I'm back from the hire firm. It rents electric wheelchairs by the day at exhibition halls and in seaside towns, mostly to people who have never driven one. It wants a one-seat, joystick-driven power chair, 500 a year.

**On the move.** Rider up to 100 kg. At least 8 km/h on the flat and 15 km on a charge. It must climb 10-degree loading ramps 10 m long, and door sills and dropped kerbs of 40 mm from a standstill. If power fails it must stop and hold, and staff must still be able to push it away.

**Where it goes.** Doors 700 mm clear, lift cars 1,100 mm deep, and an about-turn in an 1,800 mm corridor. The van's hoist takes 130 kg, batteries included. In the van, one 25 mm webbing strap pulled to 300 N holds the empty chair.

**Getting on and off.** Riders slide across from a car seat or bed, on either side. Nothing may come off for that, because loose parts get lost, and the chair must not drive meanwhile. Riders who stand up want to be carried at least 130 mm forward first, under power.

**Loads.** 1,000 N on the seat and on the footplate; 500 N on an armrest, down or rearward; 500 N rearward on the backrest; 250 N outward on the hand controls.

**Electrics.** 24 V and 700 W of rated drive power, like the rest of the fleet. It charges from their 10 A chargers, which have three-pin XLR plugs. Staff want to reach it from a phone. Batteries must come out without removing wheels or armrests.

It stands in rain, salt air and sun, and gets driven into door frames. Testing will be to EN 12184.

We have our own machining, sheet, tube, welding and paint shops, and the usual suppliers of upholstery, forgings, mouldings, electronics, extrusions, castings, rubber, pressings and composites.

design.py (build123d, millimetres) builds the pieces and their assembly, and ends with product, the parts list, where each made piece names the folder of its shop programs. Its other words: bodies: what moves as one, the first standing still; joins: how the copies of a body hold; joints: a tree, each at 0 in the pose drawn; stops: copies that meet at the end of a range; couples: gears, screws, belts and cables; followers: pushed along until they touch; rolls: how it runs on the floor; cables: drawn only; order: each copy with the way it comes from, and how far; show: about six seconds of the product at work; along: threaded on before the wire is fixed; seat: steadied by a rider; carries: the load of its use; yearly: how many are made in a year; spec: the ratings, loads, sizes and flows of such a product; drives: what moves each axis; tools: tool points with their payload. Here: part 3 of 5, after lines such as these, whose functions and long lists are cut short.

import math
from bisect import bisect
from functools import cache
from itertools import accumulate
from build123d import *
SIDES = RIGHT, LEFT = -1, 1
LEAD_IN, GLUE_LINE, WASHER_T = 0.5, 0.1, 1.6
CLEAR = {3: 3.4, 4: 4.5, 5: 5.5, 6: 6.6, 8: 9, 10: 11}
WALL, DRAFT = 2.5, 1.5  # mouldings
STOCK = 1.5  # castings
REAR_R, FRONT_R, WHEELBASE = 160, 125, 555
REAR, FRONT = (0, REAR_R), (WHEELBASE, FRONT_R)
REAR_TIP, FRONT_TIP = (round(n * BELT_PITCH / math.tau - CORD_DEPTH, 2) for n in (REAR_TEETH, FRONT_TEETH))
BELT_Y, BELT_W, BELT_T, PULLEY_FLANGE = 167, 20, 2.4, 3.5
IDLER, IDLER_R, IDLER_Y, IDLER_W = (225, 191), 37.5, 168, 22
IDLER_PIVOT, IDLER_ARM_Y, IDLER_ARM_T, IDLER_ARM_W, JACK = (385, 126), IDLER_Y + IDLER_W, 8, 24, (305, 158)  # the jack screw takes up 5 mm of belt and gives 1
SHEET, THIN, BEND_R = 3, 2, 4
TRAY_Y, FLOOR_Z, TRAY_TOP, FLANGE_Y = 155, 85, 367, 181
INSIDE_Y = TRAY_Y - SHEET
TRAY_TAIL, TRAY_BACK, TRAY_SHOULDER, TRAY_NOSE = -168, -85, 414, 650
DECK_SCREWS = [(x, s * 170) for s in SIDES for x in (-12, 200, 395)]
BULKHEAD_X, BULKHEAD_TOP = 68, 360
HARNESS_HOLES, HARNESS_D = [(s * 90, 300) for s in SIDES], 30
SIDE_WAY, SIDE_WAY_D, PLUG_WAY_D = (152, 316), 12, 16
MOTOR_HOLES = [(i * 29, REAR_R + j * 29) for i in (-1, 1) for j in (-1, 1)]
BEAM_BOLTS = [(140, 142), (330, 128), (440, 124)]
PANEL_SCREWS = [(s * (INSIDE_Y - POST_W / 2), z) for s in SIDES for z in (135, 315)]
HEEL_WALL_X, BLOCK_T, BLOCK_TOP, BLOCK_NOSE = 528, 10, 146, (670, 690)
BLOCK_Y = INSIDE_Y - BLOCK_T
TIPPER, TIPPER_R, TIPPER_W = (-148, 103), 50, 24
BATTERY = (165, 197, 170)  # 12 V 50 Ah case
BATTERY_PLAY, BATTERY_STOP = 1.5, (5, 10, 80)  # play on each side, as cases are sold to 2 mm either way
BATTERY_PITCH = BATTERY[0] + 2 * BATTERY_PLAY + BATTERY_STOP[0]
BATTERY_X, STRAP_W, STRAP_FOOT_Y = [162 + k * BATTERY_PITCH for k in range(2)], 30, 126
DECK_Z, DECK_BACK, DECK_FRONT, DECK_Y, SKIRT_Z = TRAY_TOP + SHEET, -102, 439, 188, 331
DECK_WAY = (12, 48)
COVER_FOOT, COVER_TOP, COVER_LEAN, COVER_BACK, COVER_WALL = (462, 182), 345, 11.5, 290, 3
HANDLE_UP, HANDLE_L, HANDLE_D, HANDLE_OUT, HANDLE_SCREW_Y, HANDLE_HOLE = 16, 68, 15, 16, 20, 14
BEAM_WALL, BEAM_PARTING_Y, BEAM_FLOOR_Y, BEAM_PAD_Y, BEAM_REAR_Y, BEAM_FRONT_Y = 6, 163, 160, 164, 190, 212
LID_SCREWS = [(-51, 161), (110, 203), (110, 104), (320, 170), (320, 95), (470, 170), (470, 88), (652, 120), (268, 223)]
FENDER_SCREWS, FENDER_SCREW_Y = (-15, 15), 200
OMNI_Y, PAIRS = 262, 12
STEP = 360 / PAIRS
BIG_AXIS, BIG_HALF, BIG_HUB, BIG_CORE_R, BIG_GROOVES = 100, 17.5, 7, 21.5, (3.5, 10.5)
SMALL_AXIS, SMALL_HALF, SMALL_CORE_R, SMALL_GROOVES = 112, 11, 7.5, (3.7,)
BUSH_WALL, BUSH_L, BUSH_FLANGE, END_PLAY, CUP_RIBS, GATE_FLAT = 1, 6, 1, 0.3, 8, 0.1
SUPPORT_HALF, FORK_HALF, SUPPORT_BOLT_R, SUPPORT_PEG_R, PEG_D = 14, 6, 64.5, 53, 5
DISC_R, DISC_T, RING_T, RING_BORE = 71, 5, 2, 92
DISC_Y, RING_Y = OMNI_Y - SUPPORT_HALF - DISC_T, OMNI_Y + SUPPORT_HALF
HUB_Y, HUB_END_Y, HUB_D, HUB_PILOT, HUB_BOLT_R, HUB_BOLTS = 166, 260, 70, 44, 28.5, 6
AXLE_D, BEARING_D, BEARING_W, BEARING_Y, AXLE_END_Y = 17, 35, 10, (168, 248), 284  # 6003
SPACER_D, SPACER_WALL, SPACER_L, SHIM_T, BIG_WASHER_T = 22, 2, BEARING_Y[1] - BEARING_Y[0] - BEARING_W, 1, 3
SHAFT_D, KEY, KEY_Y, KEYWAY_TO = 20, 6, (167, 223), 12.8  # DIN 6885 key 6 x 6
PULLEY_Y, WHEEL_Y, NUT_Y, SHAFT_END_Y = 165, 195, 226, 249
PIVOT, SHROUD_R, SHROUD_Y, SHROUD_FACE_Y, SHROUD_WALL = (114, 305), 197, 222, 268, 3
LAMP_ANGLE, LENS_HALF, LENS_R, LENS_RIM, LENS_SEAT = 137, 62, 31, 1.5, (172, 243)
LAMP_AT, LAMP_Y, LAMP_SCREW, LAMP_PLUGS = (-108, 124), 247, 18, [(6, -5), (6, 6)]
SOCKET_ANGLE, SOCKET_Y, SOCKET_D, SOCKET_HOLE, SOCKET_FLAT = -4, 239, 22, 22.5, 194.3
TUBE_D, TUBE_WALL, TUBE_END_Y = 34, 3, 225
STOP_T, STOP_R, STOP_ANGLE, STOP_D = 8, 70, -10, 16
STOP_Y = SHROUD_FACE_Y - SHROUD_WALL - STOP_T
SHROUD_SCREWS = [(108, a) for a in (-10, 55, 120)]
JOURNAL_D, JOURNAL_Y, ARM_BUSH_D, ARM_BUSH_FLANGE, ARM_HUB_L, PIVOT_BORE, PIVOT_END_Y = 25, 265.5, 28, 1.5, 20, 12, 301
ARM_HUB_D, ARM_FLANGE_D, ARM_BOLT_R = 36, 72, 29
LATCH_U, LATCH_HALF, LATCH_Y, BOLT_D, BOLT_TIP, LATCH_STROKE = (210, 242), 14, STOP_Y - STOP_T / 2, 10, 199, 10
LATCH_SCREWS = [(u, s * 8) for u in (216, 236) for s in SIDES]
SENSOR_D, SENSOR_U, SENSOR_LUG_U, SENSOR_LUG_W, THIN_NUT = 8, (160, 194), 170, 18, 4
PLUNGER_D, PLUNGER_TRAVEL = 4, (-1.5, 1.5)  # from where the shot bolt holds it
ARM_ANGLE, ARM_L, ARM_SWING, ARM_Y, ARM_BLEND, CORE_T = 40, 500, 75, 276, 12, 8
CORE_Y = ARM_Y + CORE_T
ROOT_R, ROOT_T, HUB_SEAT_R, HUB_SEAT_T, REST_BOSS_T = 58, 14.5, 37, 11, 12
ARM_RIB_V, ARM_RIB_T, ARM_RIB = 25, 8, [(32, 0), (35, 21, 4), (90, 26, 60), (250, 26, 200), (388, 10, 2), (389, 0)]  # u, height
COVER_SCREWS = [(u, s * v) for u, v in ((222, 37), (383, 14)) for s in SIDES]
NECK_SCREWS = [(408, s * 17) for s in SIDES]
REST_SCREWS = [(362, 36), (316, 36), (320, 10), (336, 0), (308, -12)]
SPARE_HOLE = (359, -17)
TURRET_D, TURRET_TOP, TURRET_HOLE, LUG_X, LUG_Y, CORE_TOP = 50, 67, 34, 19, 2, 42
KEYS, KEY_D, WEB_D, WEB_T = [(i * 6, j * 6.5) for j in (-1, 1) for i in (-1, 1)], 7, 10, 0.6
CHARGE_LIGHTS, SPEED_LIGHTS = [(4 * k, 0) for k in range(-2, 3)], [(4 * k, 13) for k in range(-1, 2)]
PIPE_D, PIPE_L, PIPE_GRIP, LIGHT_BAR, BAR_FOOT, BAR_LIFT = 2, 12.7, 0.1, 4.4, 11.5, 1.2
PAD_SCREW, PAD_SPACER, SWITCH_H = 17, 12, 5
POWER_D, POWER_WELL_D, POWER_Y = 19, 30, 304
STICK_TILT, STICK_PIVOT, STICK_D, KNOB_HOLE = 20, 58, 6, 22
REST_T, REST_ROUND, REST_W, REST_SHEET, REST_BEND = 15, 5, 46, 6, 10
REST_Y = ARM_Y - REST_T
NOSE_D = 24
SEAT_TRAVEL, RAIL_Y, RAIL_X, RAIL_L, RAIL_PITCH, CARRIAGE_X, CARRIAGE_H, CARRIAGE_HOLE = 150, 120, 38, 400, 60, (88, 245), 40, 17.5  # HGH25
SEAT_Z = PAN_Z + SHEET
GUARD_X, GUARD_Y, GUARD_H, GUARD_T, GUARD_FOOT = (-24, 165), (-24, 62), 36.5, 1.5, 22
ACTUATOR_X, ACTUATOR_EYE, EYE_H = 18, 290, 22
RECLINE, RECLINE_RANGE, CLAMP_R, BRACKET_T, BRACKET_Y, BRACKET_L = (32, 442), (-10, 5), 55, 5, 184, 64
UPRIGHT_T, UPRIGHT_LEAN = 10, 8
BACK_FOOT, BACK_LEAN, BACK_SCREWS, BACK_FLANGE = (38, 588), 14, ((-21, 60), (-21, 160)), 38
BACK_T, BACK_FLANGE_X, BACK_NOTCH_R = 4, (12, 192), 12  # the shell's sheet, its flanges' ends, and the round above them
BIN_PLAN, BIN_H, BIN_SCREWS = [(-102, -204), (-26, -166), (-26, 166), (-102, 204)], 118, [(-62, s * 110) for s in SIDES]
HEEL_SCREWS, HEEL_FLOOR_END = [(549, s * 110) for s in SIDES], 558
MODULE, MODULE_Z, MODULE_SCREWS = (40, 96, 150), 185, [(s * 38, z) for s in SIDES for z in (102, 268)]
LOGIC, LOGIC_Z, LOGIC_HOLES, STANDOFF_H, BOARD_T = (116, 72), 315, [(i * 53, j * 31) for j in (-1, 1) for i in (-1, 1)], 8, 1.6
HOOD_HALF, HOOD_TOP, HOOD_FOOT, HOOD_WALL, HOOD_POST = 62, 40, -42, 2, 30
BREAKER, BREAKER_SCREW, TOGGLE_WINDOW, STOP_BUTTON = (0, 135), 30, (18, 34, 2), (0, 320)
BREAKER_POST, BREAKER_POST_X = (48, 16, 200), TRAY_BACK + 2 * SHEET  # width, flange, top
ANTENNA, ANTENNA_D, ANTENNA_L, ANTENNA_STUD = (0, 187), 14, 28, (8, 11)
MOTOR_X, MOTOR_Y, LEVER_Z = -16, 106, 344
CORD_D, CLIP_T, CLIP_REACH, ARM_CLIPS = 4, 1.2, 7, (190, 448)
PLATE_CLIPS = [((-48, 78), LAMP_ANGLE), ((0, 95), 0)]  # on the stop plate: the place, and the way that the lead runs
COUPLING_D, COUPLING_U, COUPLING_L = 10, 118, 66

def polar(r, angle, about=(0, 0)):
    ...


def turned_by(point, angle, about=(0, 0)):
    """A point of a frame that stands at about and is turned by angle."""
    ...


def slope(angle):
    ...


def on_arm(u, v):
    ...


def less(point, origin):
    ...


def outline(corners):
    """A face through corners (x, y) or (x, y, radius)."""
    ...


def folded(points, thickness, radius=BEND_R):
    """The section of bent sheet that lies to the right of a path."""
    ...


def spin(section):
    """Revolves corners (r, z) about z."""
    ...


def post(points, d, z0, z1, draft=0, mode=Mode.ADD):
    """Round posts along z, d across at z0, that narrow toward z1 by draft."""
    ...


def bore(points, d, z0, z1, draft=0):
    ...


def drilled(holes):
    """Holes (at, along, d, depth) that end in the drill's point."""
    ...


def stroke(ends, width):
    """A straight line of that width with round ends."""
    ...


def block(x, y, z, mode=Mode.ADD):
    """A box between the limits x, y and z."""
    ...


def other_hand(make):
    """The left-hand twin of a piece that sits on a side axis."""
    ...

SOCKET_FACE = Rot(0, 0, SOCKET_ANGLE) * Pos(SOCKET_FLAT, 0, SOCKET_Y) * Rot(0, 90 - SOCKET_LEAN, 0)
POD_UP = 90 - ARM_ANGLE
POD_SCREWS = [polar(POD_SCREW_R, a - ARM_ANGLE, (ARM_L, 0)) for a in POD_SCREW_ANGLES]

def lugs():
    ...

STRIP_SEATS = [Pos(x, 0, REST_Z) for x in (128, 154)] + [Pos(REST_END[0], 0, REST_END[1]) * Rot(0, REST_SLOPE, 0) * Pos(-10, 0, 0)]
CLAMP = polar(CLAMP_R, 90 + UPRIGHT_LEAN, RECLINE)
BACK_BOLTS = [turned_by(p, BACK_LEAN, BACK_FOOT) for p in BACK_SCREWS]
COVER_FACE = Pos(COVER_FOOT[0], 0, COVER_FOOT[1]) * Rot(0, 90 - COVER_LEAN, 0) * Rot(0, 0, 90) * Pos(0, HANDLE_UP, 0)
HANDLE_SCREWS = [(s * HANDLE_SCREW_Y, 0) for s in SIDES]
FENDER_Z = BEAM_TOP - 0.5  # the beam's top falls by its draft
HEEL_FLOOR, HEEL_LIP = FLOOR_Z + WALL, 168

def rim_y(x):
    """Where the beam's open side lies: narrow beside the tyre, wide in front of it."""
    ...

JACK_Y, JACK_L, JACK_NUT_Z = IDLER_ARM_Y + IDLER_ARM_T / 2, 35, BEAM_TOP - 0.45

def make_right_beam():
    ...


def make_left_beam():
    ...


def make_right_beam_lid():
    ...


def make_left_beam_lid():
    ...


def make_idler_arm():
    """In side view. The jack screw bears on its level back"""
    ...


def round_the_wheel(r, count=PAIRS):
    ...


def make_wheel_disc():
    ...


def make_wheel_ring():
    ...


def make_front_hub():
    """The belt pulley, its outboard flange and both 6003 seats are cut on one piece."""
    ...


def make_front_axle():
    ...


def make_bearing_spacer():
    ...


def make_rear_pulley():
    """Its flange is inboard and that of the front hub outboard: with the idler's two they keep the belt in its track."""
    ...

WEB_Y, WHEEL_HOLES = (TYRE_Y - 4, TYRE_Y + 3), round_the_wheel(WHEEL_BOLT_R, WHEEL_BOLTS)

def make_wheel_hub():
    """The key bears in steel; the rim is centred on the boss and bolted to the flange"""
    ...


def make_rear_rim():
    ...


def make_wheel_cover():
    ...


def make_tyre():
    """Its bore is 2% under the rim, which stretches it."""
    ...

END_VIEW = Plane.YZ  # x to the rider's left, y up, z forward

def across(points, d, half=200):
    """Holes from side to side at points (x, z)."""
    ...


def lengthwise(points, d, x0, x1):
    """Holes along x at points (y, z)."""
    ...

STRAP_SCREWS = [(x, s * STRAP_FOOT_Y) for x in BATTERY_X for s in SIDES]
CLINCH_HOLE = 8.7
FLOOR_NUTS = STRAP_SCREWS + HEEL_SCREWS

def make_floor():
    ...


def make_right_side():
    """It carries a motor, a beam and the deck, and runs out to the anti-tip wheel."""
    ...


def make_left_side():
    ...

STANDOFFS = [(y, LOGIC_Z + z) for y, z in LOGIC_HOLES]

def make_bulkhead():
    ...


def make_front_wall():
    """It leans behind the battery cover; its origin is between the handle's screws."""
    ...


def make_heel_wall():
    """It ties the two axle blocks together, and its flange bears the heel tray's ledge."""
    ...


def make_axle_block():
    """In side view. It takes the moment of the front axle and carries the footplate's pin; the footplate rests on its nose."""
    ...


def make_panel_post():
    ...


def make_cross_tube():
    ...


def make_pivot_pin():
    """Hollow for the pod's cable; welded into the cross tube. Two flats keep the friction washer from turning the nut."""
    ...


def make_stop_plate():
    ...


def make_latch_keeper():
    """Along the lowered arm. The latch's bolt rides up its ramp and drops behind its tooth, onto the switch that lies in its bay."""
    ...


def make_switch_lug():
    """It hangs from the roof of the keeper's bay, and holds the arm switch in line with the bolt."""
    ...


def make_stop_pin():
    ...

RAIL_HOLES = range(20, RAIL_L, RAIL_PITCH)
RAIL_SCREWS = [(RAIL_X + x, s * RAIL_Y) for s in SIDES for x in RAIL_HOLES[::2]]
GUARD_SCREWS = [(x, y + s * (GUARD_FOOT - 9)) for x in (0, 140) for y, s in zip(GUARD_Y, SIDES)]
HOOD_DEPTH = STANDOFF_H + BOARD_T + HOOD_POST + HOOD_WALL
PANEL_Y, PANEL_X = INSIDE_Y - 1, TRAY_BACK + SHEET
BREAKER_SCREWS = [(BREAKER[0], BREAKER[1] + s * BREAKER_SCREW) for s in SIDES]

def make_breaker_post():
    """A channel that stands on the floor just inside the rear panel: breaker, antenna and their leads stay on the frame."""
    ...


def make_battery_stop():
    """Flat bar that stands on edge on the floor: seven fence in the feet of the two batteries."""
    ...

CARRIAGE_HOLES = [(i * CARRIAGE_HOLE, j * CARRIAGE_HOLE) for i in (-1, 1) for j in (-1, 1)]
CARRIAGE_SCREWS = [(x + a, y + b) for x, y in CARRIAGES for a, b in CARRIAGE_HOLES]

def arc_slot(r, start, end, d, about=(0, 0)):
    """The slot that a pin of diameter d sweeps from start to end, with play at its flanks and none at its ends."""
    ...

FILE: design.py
def make_back_shell():
    """In the back cushion's frame: x up, z forward."""
    y, (low, high) = BRACKET_Y, BACK_FLANGE_X
    flat = y - BACK_T - BEND_R
    side = [(low, flat), (high, flat), (high, 165, BACK_NOTCH_R), (296, 150, 40)]
    with BuildPart() as part:
        extrude(END_VIEW.offset(low) * folded([(-y, -BACK_FLANGE), (-y, 0), (y, 0), (y, -BACK_FLANGE)], BACK_T), high - low)
        fillet(part.edges().filter_by(Axis.Y).group_by(Axis.Z)[0], 12)
        with BuildSketch(Plane.XY.offset(-BACK_T)):
            add(outline([(up, -out, *r) for up, out, *r in side] + side[::-1]))
        extrude(amount=BACK_T)
        across([(up, out) for out, up in BACK_SCREWS], CLEAR[6])
    return part.part


# ---------------------------------------------------------------- Inside the arms

ARM_BOLTS = [polar(ARM_BOLT_R, 45 + 90 * k) for k in range(4)]
POD_AT, CLIP_SCREWS = (ARM_L, 0), [(u, -CLIP_REACH - d / 2) for u, d in ((ARM_CLIPS[0], CORD_D), (ARM_CLIPS[1], CORD_D), (COUPLING_U, COUPLING_D))]
PAD_HOLES = [((*turned_by((s * PAD_SCREW, CORE_TOP), -ARM_ANGLE, POD_AT), CORE_T / 2), (*polar(1, POD_UP + 180), 0), 3, 13) for s in SIDES]
CORE_HALF, NECK_HALF = 45, 42
SWING = STOP_ANGLE - ARM_ANGLE - ARM_SWING, STOP_ANGLE - ARM_ANGLE


@cache
def arm_casting():
    """A plate with a thick root and two ribs that stand up into the cover: they carry a rider who leans sideways on the pod."""
    top = CORE_TOP + 1
    pod = [(*turned_by(c, -ARM_ANGLE, POD_AT), c[2]) for c in ((-32, top, 4), (28, top, 4), (52, 12, 20), (46, -32, 30), (5, -55, 30))]
    flank = [(ARM_RIB_T, CORE_T / 2), (ARM_RIB_T, CORE_T), (ARM_RIB_T / 2 + 0.2, CORE_T, 3), (ARM_RIB_T / 2 - 0.5, CORE_T + 20)]
    with BuildPart() as ribs:
        for s in SIDES:
            extrude(END_VIEW * outline([(s * ARM_RIB_V + v, *rest) for v, *rest in flank + [(-v, *rest) for v, *rest in flank[::-1]]]), ARM_L, dir=(1, 0, 0))
        extrude(Plane.XZ * outline(ARM_RIB), CORE_HALF, both=True, mode=Mode.INTERSECT)
    with BuildPart() as part:
        extrude(outline([(-58, 56, 55), (-90, -8, 40), (-66, -76, 40), (0, -98, 60), (66, -76, 40), (110, -CORE_HALF, 40), (370, -CORE_HALF, 50), (392, -NECK_HALF, 50), (420, -NECK_HALF, 50),
                         *pod[::-1], (420, NECK_HALF, 50), (392, NECK_HALF, 50), (370, CORE_HALF, 50), (110, CORE_HALF, 100), (10, 68, 60)]), CORE_T, taper=2)
        post([(0, 0)], 2 * ROOT_R, CORE_T, ROOT_T, 20)
        post(REST_SCREWS, 15, CORE_T, REST_BOSS_T, 20)
        add(ribs.part)
        bore([(0, 0)], 2 * HUB_SEAT_R - 2, ROOT_T, HUB_SEAT_T + STOCK, 20)
        bore([(0, 0)], ARM_HUB_D - 2 * STOCK, ROOT_T, 0, 3)
        bore([POD_AT], 25, CORE_T, 0, 3)
    return part.part


@cache
def make_arm_core():
    with BuildPart() as part:
        add(arm_casting())
        bore([(0, 0)], 2 * HUB_SEAT_R, HUB_SEAT_T, ROOT_T)
        bore([(0, 0)], ARM_HUB_D + 0.05, 0, HUB_SEAT_T)
        with BuildSketch():
            arc_slot(STOP_R, *SWING, STOP_D)
            with Locations(Pos(*POD_AT) * Rot(0, 0, -ARM_ANGLE) * Pos(0, CORE_TOP)):  # the seat of the switch board's spacers
                Rectangle(76, 10, align=(Align.CENTER, Align.MIN))
        extrude(amount=CORE_T, mode=Mode.SUBTRACT)
        bore(ARM_BOLTS, CLEAR[6], 0, HUB_SEAT_T)
        bore([*REST_SCREWS, SPARE_HOLE], 6, 0, 30)
        bore(LATCH_SCREWS, CLEAR[5], 0, CORE_T)
        bore(COVER_SCREWS + NECK_SCREWS + POD_SCREWS + CLIP_SCREWS, 4, 0, CORE_T)
        drilled(PAD_HOLES)
    return part.part


def make_left_arm_core():
    return other_hand(make_arm_core)


ARM_HUB_Y = JOURNAL_Y + ARM_BUSH_FLANGE


def make_arm_hub():
    r, b, end = ARM_HUB_D / 2, (ARM_BUSH_D - 0.05) / 2, ARM_HUB_Y + ARM_HUB_L
    with BuildPart() as part:
        spin([(b + LEAD_IN, ARM_HUB_Y), (ARM_FLANGE_D / 2 - LEAD_IN, ARM_HUB_Y), (ARM_FLANGE_D / 2, ARM_HUB_Y + LEAD_IN), (ARM_FLANGE_D / 2, ARM_Y), (r, ARM_Y), (r, end - 1),
              (r - 1, end), (b + LEAD_IN, end), (b, end - LEAD_IN), (b, ARM_HUB_Y + LEAD_IN)])
        bore(ARM_BOLTS, 6, ARM_HUB_Y, ARM_Y)
    return part.part


NOSE_L, NOSE_HOLE = (REST_W - REST_T) / 2, 11


def make_nose_cap():
    with BuildPart() as part:
        spin([(0, 0), (NOSE_D / 2, 0), (NOSE_D / 2, NOSE_L, 7), (0, NOSE_L)])
        drilled([((0, 0, 0), (0, 0, 1), 6, NOSE_HOLE)])
    return part.part


BOARD_UP, KEYPAD_TOP = CORE_TOP + PAD_SPACER, TURRET_TOP + 2.5

LIGHTS = CHARGE_LIGHTS + SPEED_LIGHTS


def make_keypad():
    """Opaque silicone; its neck is squeezed in the turret's rim. Each key hangs in a thin web of its own, 0.2 over its switch. z is up from the pod's axis."""
    r, top, under, board_top = TURRET_HOLE / 2, KEYPAD_TOP, TURRET_TOP + 0.8, BOARD_UP + BOARD_T
    feet, bar_end = [(s * BAR_FOOT, 0) for s in SIDES], board_top + BAR_LIFT
    with BuildPart() as part:
        spin([(0, top), (r + 5, top, 2), (r + 5, TURRET_TOP), (r + 0.4, TURRET_TOP), (r + 0.4, TURRET_TOP - WALL - 0.4), (r + 1.5, TURRET_TOP - WALL - 0.4),
              (r + 1.5, TURRET_TOP - WALL - 2), (r - 2, TURRET_TOP - WALL - 2), (r - 2.2, under), (0, under)])
        lugs()
        for ends in (feet, (SPEED_LIGHTS[0], SPEED_LIGHTS[-1])):  # two bars sleeve the light pipes down to their LEDs
            extrude(stroke(ends, LIGHT_BAR).moved(Pos(0, 0, under)), under - bar_end, dir=(0, 0, -1), taper=0.6)
        post(feet, LIGHT_BAR - 1, bar_end, board_top, 5)
        bore(KEYS, WEB_D, under, bar_end, -0.6)
        bore(KEYS, WEB_D, under, top - WEB_T, 10)
        bore(LIGHTS, PIPE_D - PIPE_GRIP, bar_end, top)
        post(KEYS, KEY_D, top, top + 2, 10)
        post(KEYS, KEY_D, top - WEB_T, board_top + SWITCH_H + 0.2, 8)
    return part.part


def board(length, width, holes, corner=2):
    with BuildPart() as part:
        with BuildSketch():
            RectangleRounded(length, width, corner)
        extrude(amount=BOARD_T)
        bore(holes, 3.2, 0, BOARD_T)
    return part.part


SWITCH_BOARD, SWITCH_CORNER, LAMP_BOARD = (43, 43), 20, (20, 44)
SWITCH_HOLES, LAMP_HOLES = [(s * PAD_SCREW, CORE_T / 2) for s in SIDES], [(0, s * LAMP_SCREW) for s in SIDES]


def make_logic_board():
    return board(*LOGIC, LOGIC_HOLES)


def make_switch_board():
    return board(*SWITCH_BOARD, SWITCH_HOLES, SWITCH_CORNER)


def make_lamp_board():
    return board(*LAMP_BOARD, LAMP_HOLES)


# ---------------------------------------------------------------- Bought parts

HEADS = {"ISO4762": {4: (7, 4), 5: (8.5, 5), 6: (10, 6), 8: (13, 8)}, "ISO7380": {3: (5.7, 1.65), 4: (7.6, 2.2), 5: (9.5, 2.75), 6: (10.5, 3.3), 8: (14, 4.4), 10: (17.5, 5.5)},
         "ISO10642": {8: (17.9, 4.96)}, "ISO4017": {6: (10, 4)}, "TAPPING": {2.9: (5.5, 2.4), 3.5: (6.6, 2.9)}}
LOCKNUTS = {6: (10, 5.2, 7), 8: (13, 6.8, 9.2), 10: (16, 8.4, 11.4), 16: (24, 14.8, 19.6)}


@cache
def make_screw(name):
    kind, size = name.split()
    d, length = map(float, size.lstrip("M").split("x"))
    head, high = HEADS[kind][d]
    tip = [(0, -length), (0.1 * d, -length), (d / 2, 0.8 * d - length)] if kind == "TAPPING" else [(0, -length), (0.39 * d, -length), (d / 2, 0.11 * d - length)]
    crown = {"ISO4762": [(d / 2, 0), (head / 2, 0), (head / 2, 0.9 * high), (0.45 * head, high), (0, high)],
             "ISO7380": [(d / 2, 0), (head / 2, 0), (head / 2, 0.15 * high), (0.45 * head, 0.4 * high), (0.2 * head, high), (0, high)],
             "TAPPING": [(d / 2, 0), (head / 2, 0), (head / 2, 0.58 * high), (0.34 * head, high), (0, high)],
             "ISO10642": [(d / 2, -high), (head / 2, 0), (0, 0)], "ISO4017": [(d / 2, 0), (0, 0)]}[kind]
    top = crown[-1][1]
    with BuildPart() as part:
        spin(tip + crown)
        with BuildSketch(Plane.XY.offset(top)):
            RegularPolygon({"ISO4017": head / 2, "ISO4762": 0.4 * d}.get(kind, 0.3 * d), 6, major_radius=False)
        if kind == "ISO4017":
            extrude(amount=high)
        else:
            extrude(amount=-0.55 * high, mode=Mode.SUBTRACT)
    return part.part


@cache
def make_locknut(d):
    flats, body, high = LOCKNUTS[d]
    with BuildPart() as part:
        with BuildSketch():
            RegularPolygon(flats / 2, 6, major_radius=False)
        extrude(amount=body)
        post([(0, 0)], 0.94 * flats, body, high, 18)
        bore([(0, 0)], d, 0, high)
    return part.part


@cache
def make_ring(d, bore_d, high, flange_d=0, flange_t=0):
    """A washer, a bearing's ring or a flanged bush, standing on z = 0."""
    with BuildPart() as part:
        post([(0, 0)], d, 0, high)
        if flange_d:
            post([(0, 0)], flange_d, 0, flange_t)
        bore([(0, 0)], bore_d, 0, high)
    return part.part


@cache
def make_pin(d, length, lead):
    with BuildPart() as part:
        post([(0, 0)], d, 0, length)
        chamfer(part.edges().filter_by(GeomType.CIRCLE), lead)
    return part.part


def make_roller_bush(d, flange):
    """As it sits: 0.04 over its H7 seat, and its bore closed in to 0.05 over the pin."""
    return make_ring(d + 2 * BUSH_WALL + 0.05, d + 0.05, BUSH_L, flange, BUSH_FLANGE)


def make_thin_nut():
    with BuildPart() as part:
        with BuildSketch():
            RegularPolygon(6.5, 6, major_radius=False)
            Circle(4, mode=Mode.SUBTRACT)
        extrude(amount=THIN_NUT)
    return part.part


def make_jack_screw():
    with BuildPart() as part:
        spin([(0, -JACK_L), (3.4, -JACK_L), (4, 0.6 - JACK_L), (4, 0), (0, 0)])
        with BuildSketch():
            RegularPolygon(2, 6, major_radius=False)
        extrude(amount=-5, mode=Mode.SUBTRACT)
    return part.part


def make_hood_post():
    with BuildPart() as part:
        with BuildSketch():
            RegularPolygon(2.75, 6, major_radius=False)
        extrude(amount=HOOD_POST)
        post([(0, 0)], 3, 0, -6)
        bore([(0, 0)], 3, HOOD_POST - 8, HOOD_POST)
    return part.part


def make_pad(length, width, high):
    with BuildPart() as part:
        Box(length, width, high, align=(Align.CENTER, Align.CENTER, Align.MIN))
    return part.part


LATCH_KNOB_U = LATCH_U[0] + 10


def latch_rod(d, u0, u1, mode=Mode.ADD):
    add(Solid.make_cylinder(d / 2, u1 - u0, Plane((u0, 0, LATCH_Y), z_dir=(1, 0, 0))), mode=mode)


def make_latch_case():
    """In the arm's frame, on the core's inner face."""
    with BuildPart() as part:
        block(LATCH_U, (-LATCH_HALF, LATCH_HALF), (LATCH_Y - 8, ARM_Y))
        fillet(part.edges().filter_by(Axis.X).group_by(Axis.Z)[0], 8)
        latch_rod(BOLT_D + 0.1, LATCH_U[0], LATCH_U[1] - 2, Mode.SUBTRACT)
        extrude(stroke([(LATCH_KNOB_U, 0), (LATCH_KNOB_U + LATCH_STROKE, 0)], 6.1).moved(Pos(0, 0, LATCH_Y)), -10, mode=Mode.SUBTRACT)
        bore(LATCH_SCREWS, 5, ARM_Y - 11, ARM_Y)
    return part.part


def make_latch_bolt():
    """Its knob is slid toward the pod to free the arm."""
    with BuildPart() as part:
        latch_rod(BOLT_D, BOLT_TIP, LATCH_KNOB_U + 8)
        chamfer(part.edges().filter_by(GeomType.CIRCLE), 1)
        post([(LATCH_KNOB_U, 0)], 6, LATCH_Y, LATCH_Y - 10)
        post([(LATCH_KNOB_U, 0)], 16, LATCH_Y - 10, LATCH_Y - 22, -8)
    return part.part


PLUNGER_COLLAR = SENSOR_U[1] - 8, SENSOR_U[1] - 5


def make_arm_switch():
    """On the frame, in line with the lowered arm's bolt: only a bolt that lies under the keeper's tooth can press it."""
    with BuildPart() as part:
        latch_rod(SENSOR_D, *SENSOR_U)
        chamfer(part.edges().filter_by(GeomType.CIRCLE), LEAD_IN)
        latch_rod(PLUNGER_D + 0.1, PLUNGER_COLLAR[1], SENSOR_U[1], Mode.SUBTRACT)
        latch_rod(PLUNGER_D + 1.1, *(u + travel for u, travel in zip(PLUNGER_COLLAR, PLUNGER_TRAVEL)), Mode.SUBTRACT)
    return part.part


def make_switch_plunger():
    with BuildPart() as part:
        latch_rod(PLUNGER_D, PLUNGER_COLLAR[1], BOLT_TIP)
        chamfer(part.edges().sort_by(Axis.X)[-1], LEAD_IN)
        latch_rod(PLUNGER_D + 1, *PLUNGER_COLLAR)
    return part.part


def make_antenna():
    r, (stud, length) = ANTENNA_D / 2, ANTENNA_STUD
    with BuildPart() as part:
        spin([(0, -length), (stud / 2 - LEAD_IN, -length), (stud / 2, LEAD_IN - length), (stud / 2, 0), (r, 0), (r, 4), (r - 1.5, ANTENNA_L, 4), (0, ANTENNA_L)])
    return part.part


def make_power_switch():
    r = POWER_D / 2
    with BuildPart() as part:
        spin([(0, -32), (8, -32), (8, -14), (r, -14), (r, 0), (11, 0), (11, 1), (10, 2), (8, 2), (8, 3.5, 1), (0, 3.5)])
    return part.part


def make_coupling():
    """Plug and socket, mated; the cable runs along x."""
    with BuildPart() as part:
        Cylinder(COUPLING_D / 2, COUPLING_L, rotation=(0, 90, 0))
        chamfer(part.edges().filter_by(GeomType.CIRCLE), 2)
    return part.part


SPRING_T, SPRING_H = 2.25, 2.7  # pressed down from 3.15 free: 4.5 kN, which holds the unlatched arm with 16 N m against its weight's 7


def make_disc_spring():
    with BuildPart() as part:
        spin([(10.2, SPRING_H - SPRING_T), (19.5, 0), (20, 0), (20, SPRING_T), (10.7, SPRING_H), (10.2, SPRING_H)])
    return part.part


def make_pivot_nut():
    with BuildPart() as part:
        with BuildSketch():
            Circle(16)
            Circle(10, mode=Mode.SUBTRACT)
            with PolarLocations(16, 4, 45):
                Rectangle(4, 4, mode=Mode.SUBTRACT)
        extrude(amount=6)
    return part.part


def make_cable_bush():
    """Its two halves close round the threaded cable, and its barb snaps behind the cross tube's wall."""
    r = PLUG_WAY_D / 2
    with BuildPart() as part:
        spin([(CORD_D / 2, 0), (r + 1.5, 0), (r + 1.5, 1), (r - 0.05, 1), (r - 0.05, 6.6), (r + 0.4, 6.6), (r - 1, 9), (CORD_D / 2, 9)])
    return part.part


@cache
def make_cable_clip(d):
    """About its screw; the cable runs along x."""
    reach, r = CLIP_REACH + d / 2, d / 2 + CLIP_T
    with BuildPart() as part:
        with BuildSketch(END_VIEW):
            with Locations((reach, 0)):
                Rectangle(reach + 5, CLIP_T, align=(Align.MAX, Align.MIN))
            with Locations((reach, r)):
                Circle(r)
                Circle(d / 2, mode=Mode.SUBTRACT)
        extrude(amount=4.5, both=True)
        bore([(0, 0)], CLEAR[4], 0, CLIP_T)
    return part.part


def make_stud(length):
    with BuildPart() as part:
        post([(0, 0)], 6, -length, 0)
    return part.part


def make_clinch_nut():
    with BuildPart() as part:
        post([(0, 0)], 11, 0, 4)
        post([(0, 0)], CLINCH_HOLE, -0.9, 0)
        bore([(0, 0)], 6, -1, 4)
    return part.part


@cache
def make_grommet(d, hole):
    r = hole / 2
    with BuildPart() as part:
        spin([(d / 2, -3), (r - 0.5, -3), (r + 1, -0.6), (r + 1, 0), (r, 0), (r, SHEET), (r + 2, SHEET), (r + 2, SHEET + 2), (d / 2, SHEET + 2)])
    return part.part


def key_bar(play=0.0):
    with BuildSketch(Plane.YZ.offset(KEYWAY_TO - KEY - 0.3), mode=Mode.PRIVATE) as plan:
        with Locations((0, sum(KEY_Y) / 2)):
            SlotOverall(KEY_Y[1] - KEY_Y[0] + play, KEY + play, rotation=90)
    return plan.sketch


def make_key():
    with BuildPart() as part:
        extrude(key_bar(), KEY)
    return part.part


def make_motor_shaft():
    r = SHAFT_D / 2
    with BuildPart() as part:
        spin([(0, 100), (13, 100), (13, PULLEY_Y), (r, PULLEY_Y), (r, NUT_Y - 1.5), (8, NUT_Y - 0.5), (8, SHAFT_END_Y - 1), (7, SHAFT_END_Y), (0, SHAFT_END_Y)])
        extrude(key_bar(0.02), KEY, mode=Mode.SUBTRACT)
        bore([(0, 0)], 6, SHAFT_END_Y - 16, SHAFT_END_Y)
    return part.part


@cache
def make_right_gearmotor():
    """About its output: gear case with a pilot and four M8 holes, upright motor, brake with its release lever, and the cable box."""
    up = Plane((MOTOR_X, 0, MOTOR_Y), x_dir=(1, 0, 0), z_dir=(0, 1, 0))
    lever = LEVER_Z - REAR_R
    with BuildPart() as part:
        with BuildSketch(Plane.XY.offset(66)):
            add(outline([(-52, -50, 18), (50, -50, 30), (50, 48, 30), (-52, 48, 8)]))
        extrude(amount=INSIDE_Y - 66)
        post([(0, 0)], 44, INSIDE_Y, BEAM_FLOOR_Y)
        for d, low, high in ((88, 47, 56), (82, 56, 156), (86, 156, 166), (74, 166, 196)):
            add(Solid.make_cylinder(d / 2, high - low, up.offset(low)))
        block((20, 38), (112, 152), (MOTOR_Y - 18, MOTOR_Y + 18))
        block((TRAY_BACK - 20, MOTOR_X), (lever - 3, lever + 3), (MOTOR_Y - 6, MOTOR_Y + 6))
        bore([(0, 0)], 26.1, 99.9, BEAM_FLOOR_Y)
        bore([less(p, REAR) for p in MOTOR_HOLES], 8, INSIDE_Y - 20, INSIDE_Y)
    return part.part


def make_left_gearmotor():
    return other_hand(make_right_gearmotor)


def tangent(a, ra, b, rb):
    """Where a belt leaves circle a and meets circle b, going clockwise; a negative radius lies on the belt's back."""
    way = math.degrees(math.atan2(b[1] - a[1], b[0] - a[0]) + math.acos((ra - rb) / math.dist(a, b)))
    return polar(ra, way, a), polar(rb, way, b)


def make_belt():
    with BuildPart() as part:
        with BuildSketch():
            for grow, mode in ((BELT_T, Mode.ADD), (0, Mode.SUBTRACT)):
                rear, idler, front = REAR_TIP + grow, grow - IDLER_R - BELT_T, FRONT_TIP + grow
                a, b, c = tangent(REAR, rear, IDLER, idler), tangent(IDLER, idler, FRONT, front), tangent(FRONT, front, REAR, rear)
                with BuildLine():
                    for run, (middle, centre, r), following in zip((a, b, c), ((84, IDLER, idler), (0, FRONT, front), (180, REAR, rear)), (b, c, a)):
                        Line(*run)
                        ThreePointArc(run[1], polar(r, middle, centre), following[0])
                make_face(mode=mode)
        extrude(amount=BELT_W)
    return part.part


def make_idler_wheel():
    """Hollow inboard, where its screw's head lies."""
    rim, y0, y1, end = IDLER_R + 3, BELT_Y - 0.5, BELT_Y + BELT_W + 0.5, IDLER_ARM_Y - 1
    with BuildPart() as part:
        spin([(7.05, IDLER_Y + 1), (14, IDLER_Y + 1), (14, 175), (IDLER_R - 4, 175), (IDLER_R - 4, PULLEY_Y), (rim, PULLEY_Y), (rim, y0), (IDLER_R, y0), (IDLER_R, y1), (rim, y1), (rim, end),
              (IDLER_R - 4, end), (IDLER_R - 4, 180), (14, 180), (14, end), (7.05, end)])
    return part.part


def make_tipper_wheel():
    with BuildPart() as part:
        spin([(7.05, 1), (16, 1), (16, 8), (36, 8), (36, 1), (TIPPER_R, 1, 8), (TIPPER_R, TIPPER_W + 1, 8), (36, TIPPER_W + 1), (36, TIPPER_W - 6), (16, TIPPER_W - 6),
              (16, TIPPER_W + 1), (7.05, TIPPER_W + 1)])
    return part.part


TERMINALS, POST_H, POST_THREAD = [(55, s * 72) for s in SIDES], 6, 12  # minus, plus
TAB_T, LUG_REACH, FUSE_REACH, FUSE_CAP, FUSE_H = 2, 28, 38, 24, 30
TERMINAL_TURNS = (180, 90), (-90, 90)  # lugs, fuses: none points at a strap


def make_battery():
    with BuildPart() as part:
        with BuildSketch():
            RectangleRounded(BATTERY[0], BATTERY[1], 6)
        extrude(amount=BATTERY[2])
        fillet(part.edges().group_by(Axis.Z)[-1], 4)
        post(TERMINALS, 16, BATTERY[2], BATTERY[2] + POST_H)
        bore(TERMINALS, 6, BATTERY[2] + POST_H - POST_THREAD, BATTERY[2] + POST_H)
    return part.part


def terminal_tab(reach):
    with BuildSketch(mode=Mode.PRIVATE) as tab:
        with Locations((8 - reach / 2, 0)):
            RectangleRounded(reach, 15, 3)
        Circle(CLEAR[6] / 2, mode=Mode.SUBTRACT)
    return tab.sketch


def make_terminal_fuse():
    """About the battery's post; the lead is bolted under its cap."""
    with BuildPart() as part:
        extrude(terminal_tab(FUSE_REACH), TAB_T)
        block((-FUSE_REACH, FUSE_CAP - FUSE_REACH), (-FUSE_CAP / 2, FUSE_CAP / 2), (0, FUSE_H))
    return part.part


def make_cable_lug():
    with BuildPart() as part:
        extrude(terminal_tab(22), TAB_T)
        add(Solid.make_cylinder(4.5, LUG_REACH - 12, Plane((-12, 0, 4.6), z_dir=(-1, 0, 0))))
    return part.part


def make_terminal_boot(reach, outlet=0):
    """About the battery's post. It is pushed onto the screw's head, and hoods post, head and tab down to the battery's lid."""
    r, top, wall = 12, 11, 1.5
    with BuildPart() as part:
        extrude(outline([(-reach, -r), (r, -r, 10), (r, r, 10), (-reach, r)]).moved(Pos(0, 0, -POST_H)), POST_H + top)
        back = wall - reach if outlet else -reach
        extrude(outline([(back, wall - r), (r - wall, wall - r, 8), (r - wall, r - wall, 8), (back, r - wall)]).moved(Pos(0, 0, -POST_H)), POST_H + top - wall, mode=Mode.SUBTRACT)
        post([(0, 0)], 15, TAB_T + 0.5, top)
        bore([(0, 0)], 11.2, TAB_T, TAB_T + 4)
        if outlet:
            block((-reach, back), (-outlet / 2, outlet / 2), (-POST_H, top - wall), Mode.SUBTRACT)
    return part.part


def make_power_module():
    """Its back lies on x = 0; sockets for both motors at its sides; those for battery, charger and bus face the rear panel, under their two blade fuses."""
    deep, wide, high = MODULE
    with BuildPart() as part:
        block((-deep, 0), (-wide / 2, wide / 2), (-high / 2, high / 2))
        fillet(part.edges().filter_by(Axis.Z).group_by(Axis.X)[0], 6)
        block((-4, 0), (-wide / 2, wide / 2), (-high / 2 - 16, high / 2 + 16))
        for s in SIDES:
            block((-32, -12), sorted((s * wide / 2, s * (wide / 2 + 10))), (38, 70))
        block((-deep - 10, -deep), (-30, 30), (30, 60))
        for s in SIDES:
            block((-deep - 8, -deep), sorted((s * 22, s * 41)), (64, 70))
        lengthwise([(y, z - MODULE_Z) for y, z in MODULE_SCREWS], CLEAR[6], -5, 1)
    return part.part


def make_breaker():
    with BuildPart() as part:
        block((0, 46), (-13, 13), (-37, 37))
        block((-14, 0), (-7, 7), (-4, 14))
        lengthwise([(0, s * BREAKER_SCREW) for s in SIDES], 4, 0, 10)
    return part.part


def make_stop_button():
    with BuildPart() as part:
        spin([(0, -38), (10.5, -38), (10.5, -16), (11, -16), (11, 0), (15, 0), (15, 6), (9, 6), (9, 12), (20, 12), (20, 21, 7), (0, 22)])
    return part.part


def make_charge_socket():
    with BuildPart() as part:
        spin([(0, -22), (9.5, -22), (9.5, -12), (SOCKET_D / 2, -12), (SOCKET_D / 2, 0), (16, 0), (16, 12, 2.5), (11.5, 12, 1), (11, 2), (8, 2), (8, 8), (0, 8)])
        bore([polar(4, a) for a in (0, 120, 240)], 2.5, 0, 8)
    return part.part


def make_rail():
    half = [(11.5, 0), (11.5, 8), (8.5, 11), (8.5, 14), (11.5, 17), (11.5, 22)]
    with BuildPart() as part:
        extrude(END_VIEW * outline(half + [(-y, z) for y, z in half[::-1]]), RAIL_L)
        holes = [(x, 0) for x in RAIL_HOLES]
        bore(holes, 7, 0, 22)
        bore(holes, 11, 13, 22)
    return part.part


def make_carriage():
    half = [(24, CARRIAGE_H), (24, 5.5), (11.55, 5.5), (11.55, 8), (8.55, 11.03), (8.55, 13.97), (11.55, 16.97), (11.55, 22.05)]
    with BuildPart() as part:
        extrude(END_VIEW * outline(half + [(-y, z) for y, z in half[::-1]]), 42, both=True)
        bore(CARRIAGE_HOLES, 6, CARRIAGE_H - 9, CARRIAGE_H)
    return part.part


ROD_Z, PISTON_X, TUBE_NOSE = CARRIAGE_H / 2, 70, ACTUATOR_EYE - ACTUATOR_X - 20


def along_x(d, x0, x1, y=0, mode=Mode.ADD):
    add(Solid.make_cylinder(d / 2, x1 - x0, Plane((x0, y, ROD_Z), z_dir=(1, 0, 0))), mode=mode)


def make_actuator_case():
    """About its rear eye, which lies on the deck."""
    with BuildPart() as part:
        post([(0, 0)], 22, 0, EYE_H)
        block((6, 20), (-8, 8), (6, EYE_H))
        block((16, 60), (-18, 56), (2, 36))
        along_x(30, 60, TUBE_NOSE)
        along_x(31, 60, 150, 38)
        along_x(24.1, PISTON_X, PISTON_X + 20 + SEAT_TRAVEL, mode=Mode.SUBTRACT)
        along_x(20.1, PISTON_X, TUBE_NOSE, mode=Mode.SUBTRACT)
        bore([(0, 0)], 8.1, 0, EYE_H)
    return part.part


def make_actuator_rod():
    eye = ACTUATOR_EYE - ACTUATOR_X
    with BuildPart() as part:
        along_x(24, PISTON_X, PISTON_X + 20)
        along_x(20, PISTON_X, eye - 9)
        post([(eye, 0)], 22, CARRIAGE_H - EYE_H, CARRIAGE_H)
        bore([(eye, 0)], 8, 0, CARRIAGE_H)
    return part.part


def make_joystick_case():
    """z is up from the pod's axis; its neck is caught between the pod's shells."""
    r, gate = TURRET_HOLE / 2 - 0.1, TURRET_TOP + 3 - STICK_PIVOT
    mouth = gate * slope(STICK_TILT) + STICK_D / 2 / math.cos(math.radians(STICK_TILT))
    with BuildPart() as part:
        spin([(0, CORE_TOP + 4), (16, CORE_TOP + 4), (16, TURRET_TOP - 9), (19, TURRET_TOP - 9), (19, TURRET_TOP - WALL - 0.4), (r, TURRET_TOP - WALL - 0.4), (r, TURRET_TOP),
              (23, TURRET_TOP), (23, TURRET_TOP + 3), (mouth, TURRET_TOP + 3), (mouth - gate * slope(STICK_TILT) * 0.9, STICK_PIVOT), (0, STICK_PIVOT)])
        lugs()
        with Locations((0, 0, STICK_PIVOT)):
            Sphere(7.05, mode=Mode.SUBTRACT)
    return part.part


KNOB_UP, STICK_THREAD = TURRET_TOP + 23, 16


def make_joystick_stick():
    with BuildPart() as part:
        with Locations((0, 0, STICK_PIVOT)):
            Sphere(7)
        post([(0, 0)], STICK_D, STICK_PIVOT, KNOB_UP + STICK_THREAD)
    return part.part


def make_boot():
    folds = [(22.5, 0), (22.5, 3.5), (17.5, 5.5), (21, 8.5), (15, 11), (18.5, 14), (11, 17), (STICK_D / 2 - 0.2, 18)]
    with BuildPart() as part:
        spin([*folds, (STICK_D / 2 - 0.2, 16.5), (10.5, 15.7), (15.5, 13.8), (12.2, 10.8), (18.5, 8.2), (15, 5.2), (21, 2.6), (21, 0)])
    return part.part


# ---------------------------------------------------------------- Places

def side(s, at, y=0, angle=0):
    """On side s, at the point (x, z) and y from the middle; z points outward and x rises by angle."""
    x, z = polar(1, angle)
    return Location(Plane((at[0], s * y, at[1]), x_dir=(x, 0, z), z_dir=(0, s, 0)))


def both(points, y=0, angle=0):
    return [side(s, at, y, angle) for s in SIDES for at in points]


def inward(points, y):
    return [place * FLIP for place in both(points, y)]


def plates(at, y, thickness, angle=0):
    """The same flat piece on both sides, with its inner face at y."""
    return [side(RIGHT, at, y, angle), side(RIGHT, at, -y - thickness, angle)]


def level(points, z):
    return [Pos(x, y, z) for x, y in points]


def under(points, z):
    return [place * FLIP for place in level(points, z)]


def facing(way, x, points):
    """At points (y, z) on a cross wall; z points forward (1) or back (-1), y up."""
    return [Location(Plane((x, y, z), x_dir=(0, way, 0), z_dir=(way, 0, 0))) for y, z in points]


def arm_points(points):
    return [on_arm(*p) for p in points]


FLIP = Rot(180, 0, 0)
POD = on_arm(ARM_L, 0)
REST_MIDDLE = REST_Y + REST_T / 2
SUPPORTS = [side(s, FRONT, OMNI_Y) * Rot(0, 0, k * STEP) for s in SIDES for k in range(PAIRS)]
SMALL_ROLLERS = [place * Pos(SMALL_AXIS, 0, 0) * Rot(-90, 0, 0) for place in SUPPORTS]
LARGE_ROLLERS = [place * Rot(0, 0, STEP / 2) * Pos(BIG_AXIS, 0, 0) * Rot(-90, 0, 0) for place in SUPPORTS]
BIG_BUSHES, SMALL_BUSHES = ([place * end * Pos(0, 0, -half - BUSH_FLANGE) for place in rollers for end in (Pos(), FLIP)] for rollers, half in ((LARGE_ROLLERS, BIG_HUB), (SMALL_ROLLERS, SMALL_HALF)))
ARMS = both([PIVOT], 0, ARM_ANGLE)
FENDERS = [Pos(WHEELBASE, 0, FRONT_R) * Rot(0, 0, a) for a in (180, 0)]
FENDER_SPOTS, JACKS = [(WHEELBASE + x, s * FENDER_SCREW_Y) for s in SIDES for x in FENDER_SCREWS], [(JACK[0], s * JACK_Y) for s in SIDES]
LAMPS = both([PIVOT], 0, LAMP_ANGLE)
LAMP_BOARDS = both([turned_by(LAMP_AT, 0, PIVOT)], LAMP_Y - BOARD_T)
ALONG_ARM, ACROSS_ARM = ([x, 0, z] for x, z in (polar(1, ARM_ANGLE), polar(1, ARM_ANGLE + 90)))
SENSOR_LUGS = [Location(Plane((x, s * LATCH_Y, z), x_dir=(0, 1, 0), z_dir=ALONG_ARM)) for s in SIDES for x, z in [on_arm(SENSOR_LUG_U, 0)]]
BATTERY_STOPS = [Pos(BATTERY_X[0] + (k - 0.5) * BATTERY_PITCH, 0, FLOOR_Z) * Rot(90, 0, 0) for k in range(3)] + [
    Pos(x, s * ((BATTERY[1] + BATTERY_STOP[0]) / 2 + BATTERY_PLAY), FLOOR_Z) * Rot(90, 90, 0) for x in BATTERY_X for s in SIDES]
SOCKET = side(RIGHT, PIVOT) * SOCKET_FACE
BACK = Pos(BACK_FOOT[0], 0, BACK_FOOT[1]) * Rot(0, 90 - BACK_LEAN, 0) * Rot(0, 0, 180)
STICK, KEYPAD = (Pos(POD[0], s * ARM_Y, POD[1]) for s in SIDES)
BARRELS = [Location(Plane((POD[0], s * ARM_Y, POD[1]), x_dir=(s, 0, 0), z_dir=(0, -s, 0))) for s in SIDES]
LOGIC_X = BULKHEAD_X - STANDOFF_H
POST_Z, OUTER_SHIM_Y = FLOOR_Z + BATTERY[2] + POST_H, BEARING_Y[1] + BEARING_W
MINUS_POSTS, PLUS_POSTS = ([Pos(x + a, y, POST_Z) * Rot(0, 0, turn) for x, turn in zip(BATTERY_X, turns)] for (a, y), turns in zip(TERMINALS, TERMINAL_TURNS))
CLIPS = [place for s in SIDES for place in (*(side(s, on_arm(*at), CORE_Y, ARM_ANGLE + 90 + s * 90) for at in CLIP_SCREWS),
                                            *(side(-s, turned_by(at, 0, PIVOT), -STOP_Y, angle + 90 - s * 90) for at, angle in PLATE_CLIPS))]
COUPLING_CLIPS = CLIPS[2::5]
CORD_CLIPS = [place for k, place in enumerate(CLIPS) if k % 5 != 2]
COUPLING_Y = CORE_Y + CLIP_T + COUPLING_D / 2
CLINCH_NUTS = {  # by the plate that each is pressed into
    "Floor-1": under(FLOOR_NUTS, FLOOR_Z - SHEET), "Right side-1": under(DECK_SCREWS[:3], TRAY_TOP - SHEET), "Left side-1": under(DECK_SCREWS[3:], TRAY_TOP - SHEET),
    "Bulkhead-1": facing(1, BULKHEAD_X + SHEET, MODULE_SCREWS), "Front wall-1": [COVER_FACE * Pos(*at, -COVER_WALL - SHEET) * FLIP for at in HANDLE_SCREWS],
    "Panel post-1": facing(1, PANEL_X + SHEET, PANEL_SCREWS[:2]), "Panel post-2": facing(1, PANEL_X + SHEET, PANEL_SCREWS[2:]), "Deck-1": under(BIN_SCREWS + GUARD_SCREWS, TRAY_TOP)}
TIPPER_END_Y = TRAY_Y + TIPPER_W + 2

# Standard fasteners: name, size, places. Those that go into tapped metal or a clinch nut are bought with a thread-locking patch
FASTENERS = {
    "Motor screw": ("ISO10642 M8x25", both(MOTOR_HOLES, BEAM_PAD_Y)),
    "Beam bolt": ("ISO4762 M8x25", both(BEAM_BOLTS, BEAM_PAD_Y)),
    "Idler bolt": ("ISO7380 M8x30", inward([IDLER], IDLER_Y)),
    "Idler arm screw": ("ISO4762 M8x25", both([IDLER_PIVOT], IDLER_ARM_Y + IDLER_ARM_T)),
    "Rim screw": ("ISO4762 M6x16", [side(s, REAR, WEB_Y[1]) * Pos(*at) for s in SIDES for at in WHEEL_HOLES]),
    "Lid screw": ("ISO7380 M4x10", [side(s, at, rim_y(at[0]) + THIN) for s in SIDES for at in LID_SCREWS]),
    "Hub screw": ("ISO4762 M6x16", [side(s, FRONT, DISC_Y + DISC_T) * Pos(*at) for s in SIDES for at in round_the_wheel(HUB_BOLT_R, HUB_BOLTS)]),
    "Support screw": ("ISO7380 M5x35", [place * Pos(SUPPORT_BOLT_R, 0, SUPPORT_HALF + RING_T) for place in SUPPORTS]),
    "Fender screw": ("ISO7380 M5x16", level(FENDER_SPOTS, FENDER_Z + SHEET + WALL + 1)),
    "Wheel cover screw": ("ISO7380 M6x12", both([REAR], SHAFT_END_Y + WALL)),
    "Tipper bolt": ("ISO7380 M8x40", both([TIPPER], TIPPER_END_Y)),
    "Strap screw": ("ISO7380 M6x10", level(STRAP_SCREWS, FLOOR_Z + THIN)),
    "Terminal screw": ("ISO4017 M6x12", [place * Pos(0, 0, TAB_T) for place in MINUS_POSTS + PLUS_POSTS]),
    "Heel screw": ("ISO4017 M6x12", level(HEEL_SCREWS, HEEL_FLOOR + WASHER_T)),
    "Module screw": ("ISO4762 M6x12", facing(-1, BULKHEAD_X - 4, MODULE_SCREWS)),
    "Board screw": ("ISO7380 M3x6", facing(-1, LOGIC_X - BOARD_T, STANDOFFS[:2])),
    "Logic cover screw": ("ISO7380 M3x8", facing(-1, BULKHEAD_X - HOOD_DEPTH, STANDOFFS[2:])),
    "Panel screw": ("ISO7380 M6x12", facing(-1, TRAY_BACK, PANEL_SCREWS)),
    "Breaker screw": ("ISO7380 M4x8", facing(-1, BREAKER_POST_X, BREAKER_SCREWS)),
    "Handle screw": ("ISO7380 M6x12", [COVER_FACE * Pos(*at, THIN) for at in HANDLE_SCREWS]),
    "Bar screw": ("ISO7380 M5x10", [COVER_FACE * Pos(s * (HANDLE_L / 2 + THIN), 0, HANDLE_OUT) * Rot(0, s * 90, 0) for s in SIDES]),
    "Deck screw": ("ISO7380 M6x12", level(DECK_SCREWS, DECK_Z)),
    "Rail screw": ("ISO4762 M6x25", level(RAIL_SCREWS, DECK_Z + 13)),

    "Actuator bolt": ("ISO4762 M8x35", [Pos(ACTUATOR_X, 0, DECK_Z + EYE_H)]),
    "Guard screw": ("ISO7380 M6x10", level(GUARD_SCREWS, DECK_Z + GUARD_T)),
    "Rod bolt": ("ISO7380 M8x20", [Pos(ACTUATOR_EYE, 0, SEAT_Z)]),
    "Carriage screw": ("ISO7380 M6x10", level(CARRIAGE_SCREWS, SEAT_Z)),
    "Bin screw": ("ISO7380 M6x12", level(BIN_SCREWS, DECK_Z + WALL + WASHER_T)),
    "Recline bolt": ("ISO7380 M8x25", both([RECLINE], BRACKET_Y + UPRIGHT_T)),
    "Clamp bolt": ("ISO7380 M10x30", both([CLAMP], BRACKET_Y + UPRIGHT_T)),
    "Back screw": ("ISO7380 M6x14", inward(BACK_BOLTS, BRACKET_Y - BACK_T)),
    "Shroud screw": ("ISO7380 M5x10", both([polar(*p, PIVOT) for p in SHROUD_SCREWS], SHROUD_FACE_Y)),
    "Lamp screw": ("TAPPING 2.9x9.5", [place * Pos(*at) * FLIP for place in LAMP_BOARDS for at in LAMP_HOLES]),
    "Arm hub screw": ("ISO7380 M6x20", both(arm_points(ARM_BOLTS), ARM_Y + HUB_SEAT_T)),
    "Latch screw": ("ISO7380 M5x16", both(arm_points(LATCH_SCREWS), CORE_Y)),
    "Clip screw": ("ISO7380 M4x8", [place * Pos(0, 0, CLIP_T) for place in CLIPS]),
    "Arm cover screw": ("TAPPING 3.5x19", inward(arm_points(COVER_SCREWS), ARM_Y)),
    "Neck screw": ("TAPPING 3.5x19", inward(arm_points(NECK_SCREWS), ARM_Y)),
    "Pod screw": ("TAPPING 3.5x19", inward(arm_points(POD_SCREWS), ARM_Y - WALL)),
    "Armrest screw": ("ISO7380 M6x25", inward(arm_points(REST_SCREWS), REST_Y)),
    "Strip screw": ("ISO7380 M4x12", [Pos(0, s * REST_MIDDLE, 0) * seat * Pos(0, 0, REST_SHEET) for s in SIDES for seat in STRIP_SEATS]),
    "Switch board screw": ("ISO7380 M3x25", [KEYPAD * Pos(*at, BOARD_UP + BOARD_T) for at in SWITCH_HOLES]),
}


def screws(name):
    size, places = FASTENERS[name]
    return [place * make_screw(size) for place in places]


def each(places, piece):
    return [place * piece for place in places]


if __name__ == "__main__":
    assembly = Compound(children=[
        Pos() * make_floor(),  # Floor-1
        Pos() * make_right_side(),  # Right side-1
        Pos() * make_left_side(),  # Left side-1
        facing(1, BULKHEAD_X, [(0, 0)])[0] * make_bulkhead(),  # Bulkhead-1
        COVER_FACE * Pos(0, 0, -COVER_WALL - SHEET) * make_front_wall(),  # Front wall-1
        Pos() * make_heel_wall(),  # Heel wall-1
        *each(plates((0, 0), BLOCK_Y, BLOCK_T), make_axle_block()),  # Axle block
        *each(facing(1, PANEL_X, [(y, 0) for y, _ in PANEL_SCREWS[::2]]), make_panel_post()),  # Panel post
        side(RIGHT, PIVOT) * make_cross_tube(),  # Cross tube-1
        *each(both([PIVOT]), make_pivot_pin()),  # Pivot pin
        *each(plates(PIVOT, STOP_Y, STOP_T), make_stop_plate()),  # Stop plate
        *each(both([polar(STOP_R, STOP_ANGLE, PIVOT)]), make_stop_pin()),  # Stop pin
        *each(plates(PIVOT, STOP_Y - STOP_T, STOP_T, ARM_ANGLE), make_latch_keeper()),  # Latch keeper
        *each(SENSOR_LUGS, make_switch_lug()),  # Switch lug
        *each(ARMS, make_arm_switch()),  # Arm switch
        *each(ARMS, make_switch_plunger()),  # Switch plunger
        *each([place * Pos(0, 0, u) for place in SENSOR_LUGS for u in (SHEET, -THIN_NUT)], make_thin_nut()),  # Switch nut
        *each(BATTERY_STOPS, make_battery_stop()),  # Battery stop
        Pos() * make_breaker_post(),  # Breaker post-1
        *each([place for places in CLINCH_NUTS.values() for place in places], make_clinch_nut()),  # Clinch nut
        *each(facing(1, BULKHEAD_X, HARNESS_HOLES), make_grommet(HARNESS_D, HARNESS_D + 4)),  # Harness grommet
        *each(both([SIDE_WAY], INSIDE_Y), make_grommet(SIDE_WAY_D, PLUG_WAY_D)),  # Grommet
        Pos(*DECK_WAY, TRAY_TOP) * make_grommet(CORD_D, PLUG_WAY_D),  # Sealing grommet-1
        *each(facing(1, PIVOT[0] - TUBE_D / 2 - 1, [(y, PIVOT[1]) for y, _ in HARNESS_HOLES]), make_cable_bush()),  # Cable bush
        *each(CORD_CLIPS, make_cable_clip(CORD_D)),  # Cable clip
        *each(COUPLING_CLIPS, make_cable_clip(COUPLING_D)),  # Coupling clip
        *each(both([on_arm(COUPLING_U, 0)], COUPLING_Y, ARM_ANGLE), make_coupling()),  # Cable coupling
        *screws("Clip screw"),  # Clip screw
        side(RIGHT, REAR) * make_right_gearmotor(),  # Right gearmotor-1
        side(LEFT, REAR) * make_left_gearmotor(),  # Left gearmotor-1
        *each(both([REAR]), make_motor_shaft()),  # Gearmotor shaft
        side(RIGHT, (0, 0)) * make_right_beam(),  # Right beam-1
        side(LEFT, (0, 0)) * make_left_beam(),  # Left beam-1
        *screws("Motor screw"),  # Motor screw
        *screws("Beam bolt"),  # Beam bolt
        *each(inward(BEAM_BOLTS, INSIDE_Y), make_locknut(8)),  # Beam nut
        *each(both([REAR]), make_key()),  # Key
        *each(both([REAR]), make_rear_pulley()),  # Rear pulley
        *each([side(RIGHT, (0, 0), y) for y in (BELT_Y, -BELT_Y - BELT_W)], make_belt()),  # Belt
        *each(plates((0, 0), IDLER_ARM_Y, IDLER_ARM_T), make_idler_arm()),  # Idler arm
        *each(both([IDLER], IDLER_Y), make_ring(14, 8.1, IDLER_W)),  # Idler sleeve
        *each(both([IDLER]), make_idler_wheel()),  # Idler wheel
        *screws("Idler bolt"),  # Idler bolt
        *screws("Idler arm screw"),  # Idler arm screw
        *each(level(JACKS, JACK[1] + JACK_L), make_jack_screw()),  # Jack screw
        *each(level(JACKS, JACK_NUT_Z), make_thin_nut()),  # Jack nut
        side(RIGHT, (0, 0)) * make_right_beam_lid(),  # Right beam lid-1
        side(LEFT, (0, 0)) * make_left_beam_lid(),  # Left beam lid-1
        *screws("Lid screw"),  # Lid screw
        *each(both([REAR]), make_rear_rim()),  # Rear rim
        *each(both([REAR]), make_wheel_hub()),  # Wheel hub
        *screws("Rim screw"),  # Rim screw
        *each(both([REAR]), make_tyre()),  # Tyre
        *each(both([REAR], NUT_Y), make_ring(30, 17, BIG_WASHER_T)),  # Wheel washer
        *each(both([REAR], NUT_Y + BIG_WASHER_T), make_locknut(16)),  # Wheel nut
        *each(both([REAR]), make_wheel_cover()),  # Wheel cover
        *screws("Wheel cover screw"),  # Wheel cover screw
        *each(both([FRONT]), make_front_axle()),  # Front axle
        *each([side(s, FRONT, y) for s in SIDES for y in (BEAM_PAD_Y, OUTER_SHIM_Y + SHIM_T)], make_ring(30, 17, BIG_WASHER_T)),  # Axle washer
        *each([side(s, FRONT, y) for s in SIDES for y in (BEARING_Y[0] - SHIM_T, OUTER_SHIM_Y)], make_ring(24, AXLE_D + 0.1, SHIM_T)),  # Axle shim
        *each(both([FRONT], BEARING_Y[0] + BEARING_W), make_bearing_spacer()),  # Bearing spacer
        *each([side(s, FRONT, y) for s in SIDES for y in BEARING_Y], make_ring(22.8, AXLE_D, BEARING_W)),  # Bearing inner ring
        *each([side(s, FRONT, y) for s in SIDES for y in BEARING_Y], make_ring(BEARING_D, 24.6, BEARING_W)),  # Bearing outer ring
        *each(both([FRONT], OUTER_SHIM_Y + SHIM_T + BIG_WASHER_T), make_locknut(16)),  # Axle nut
        *each(both([FRONT]), make_front_hub()),  # Front hub
        *each(both([FRONT], DISC_Y), make_wheel_disc()),  # Wheel disc
        *each(both([FRONT], RING_Y), make_wheel_ring()),  # Wheel ring
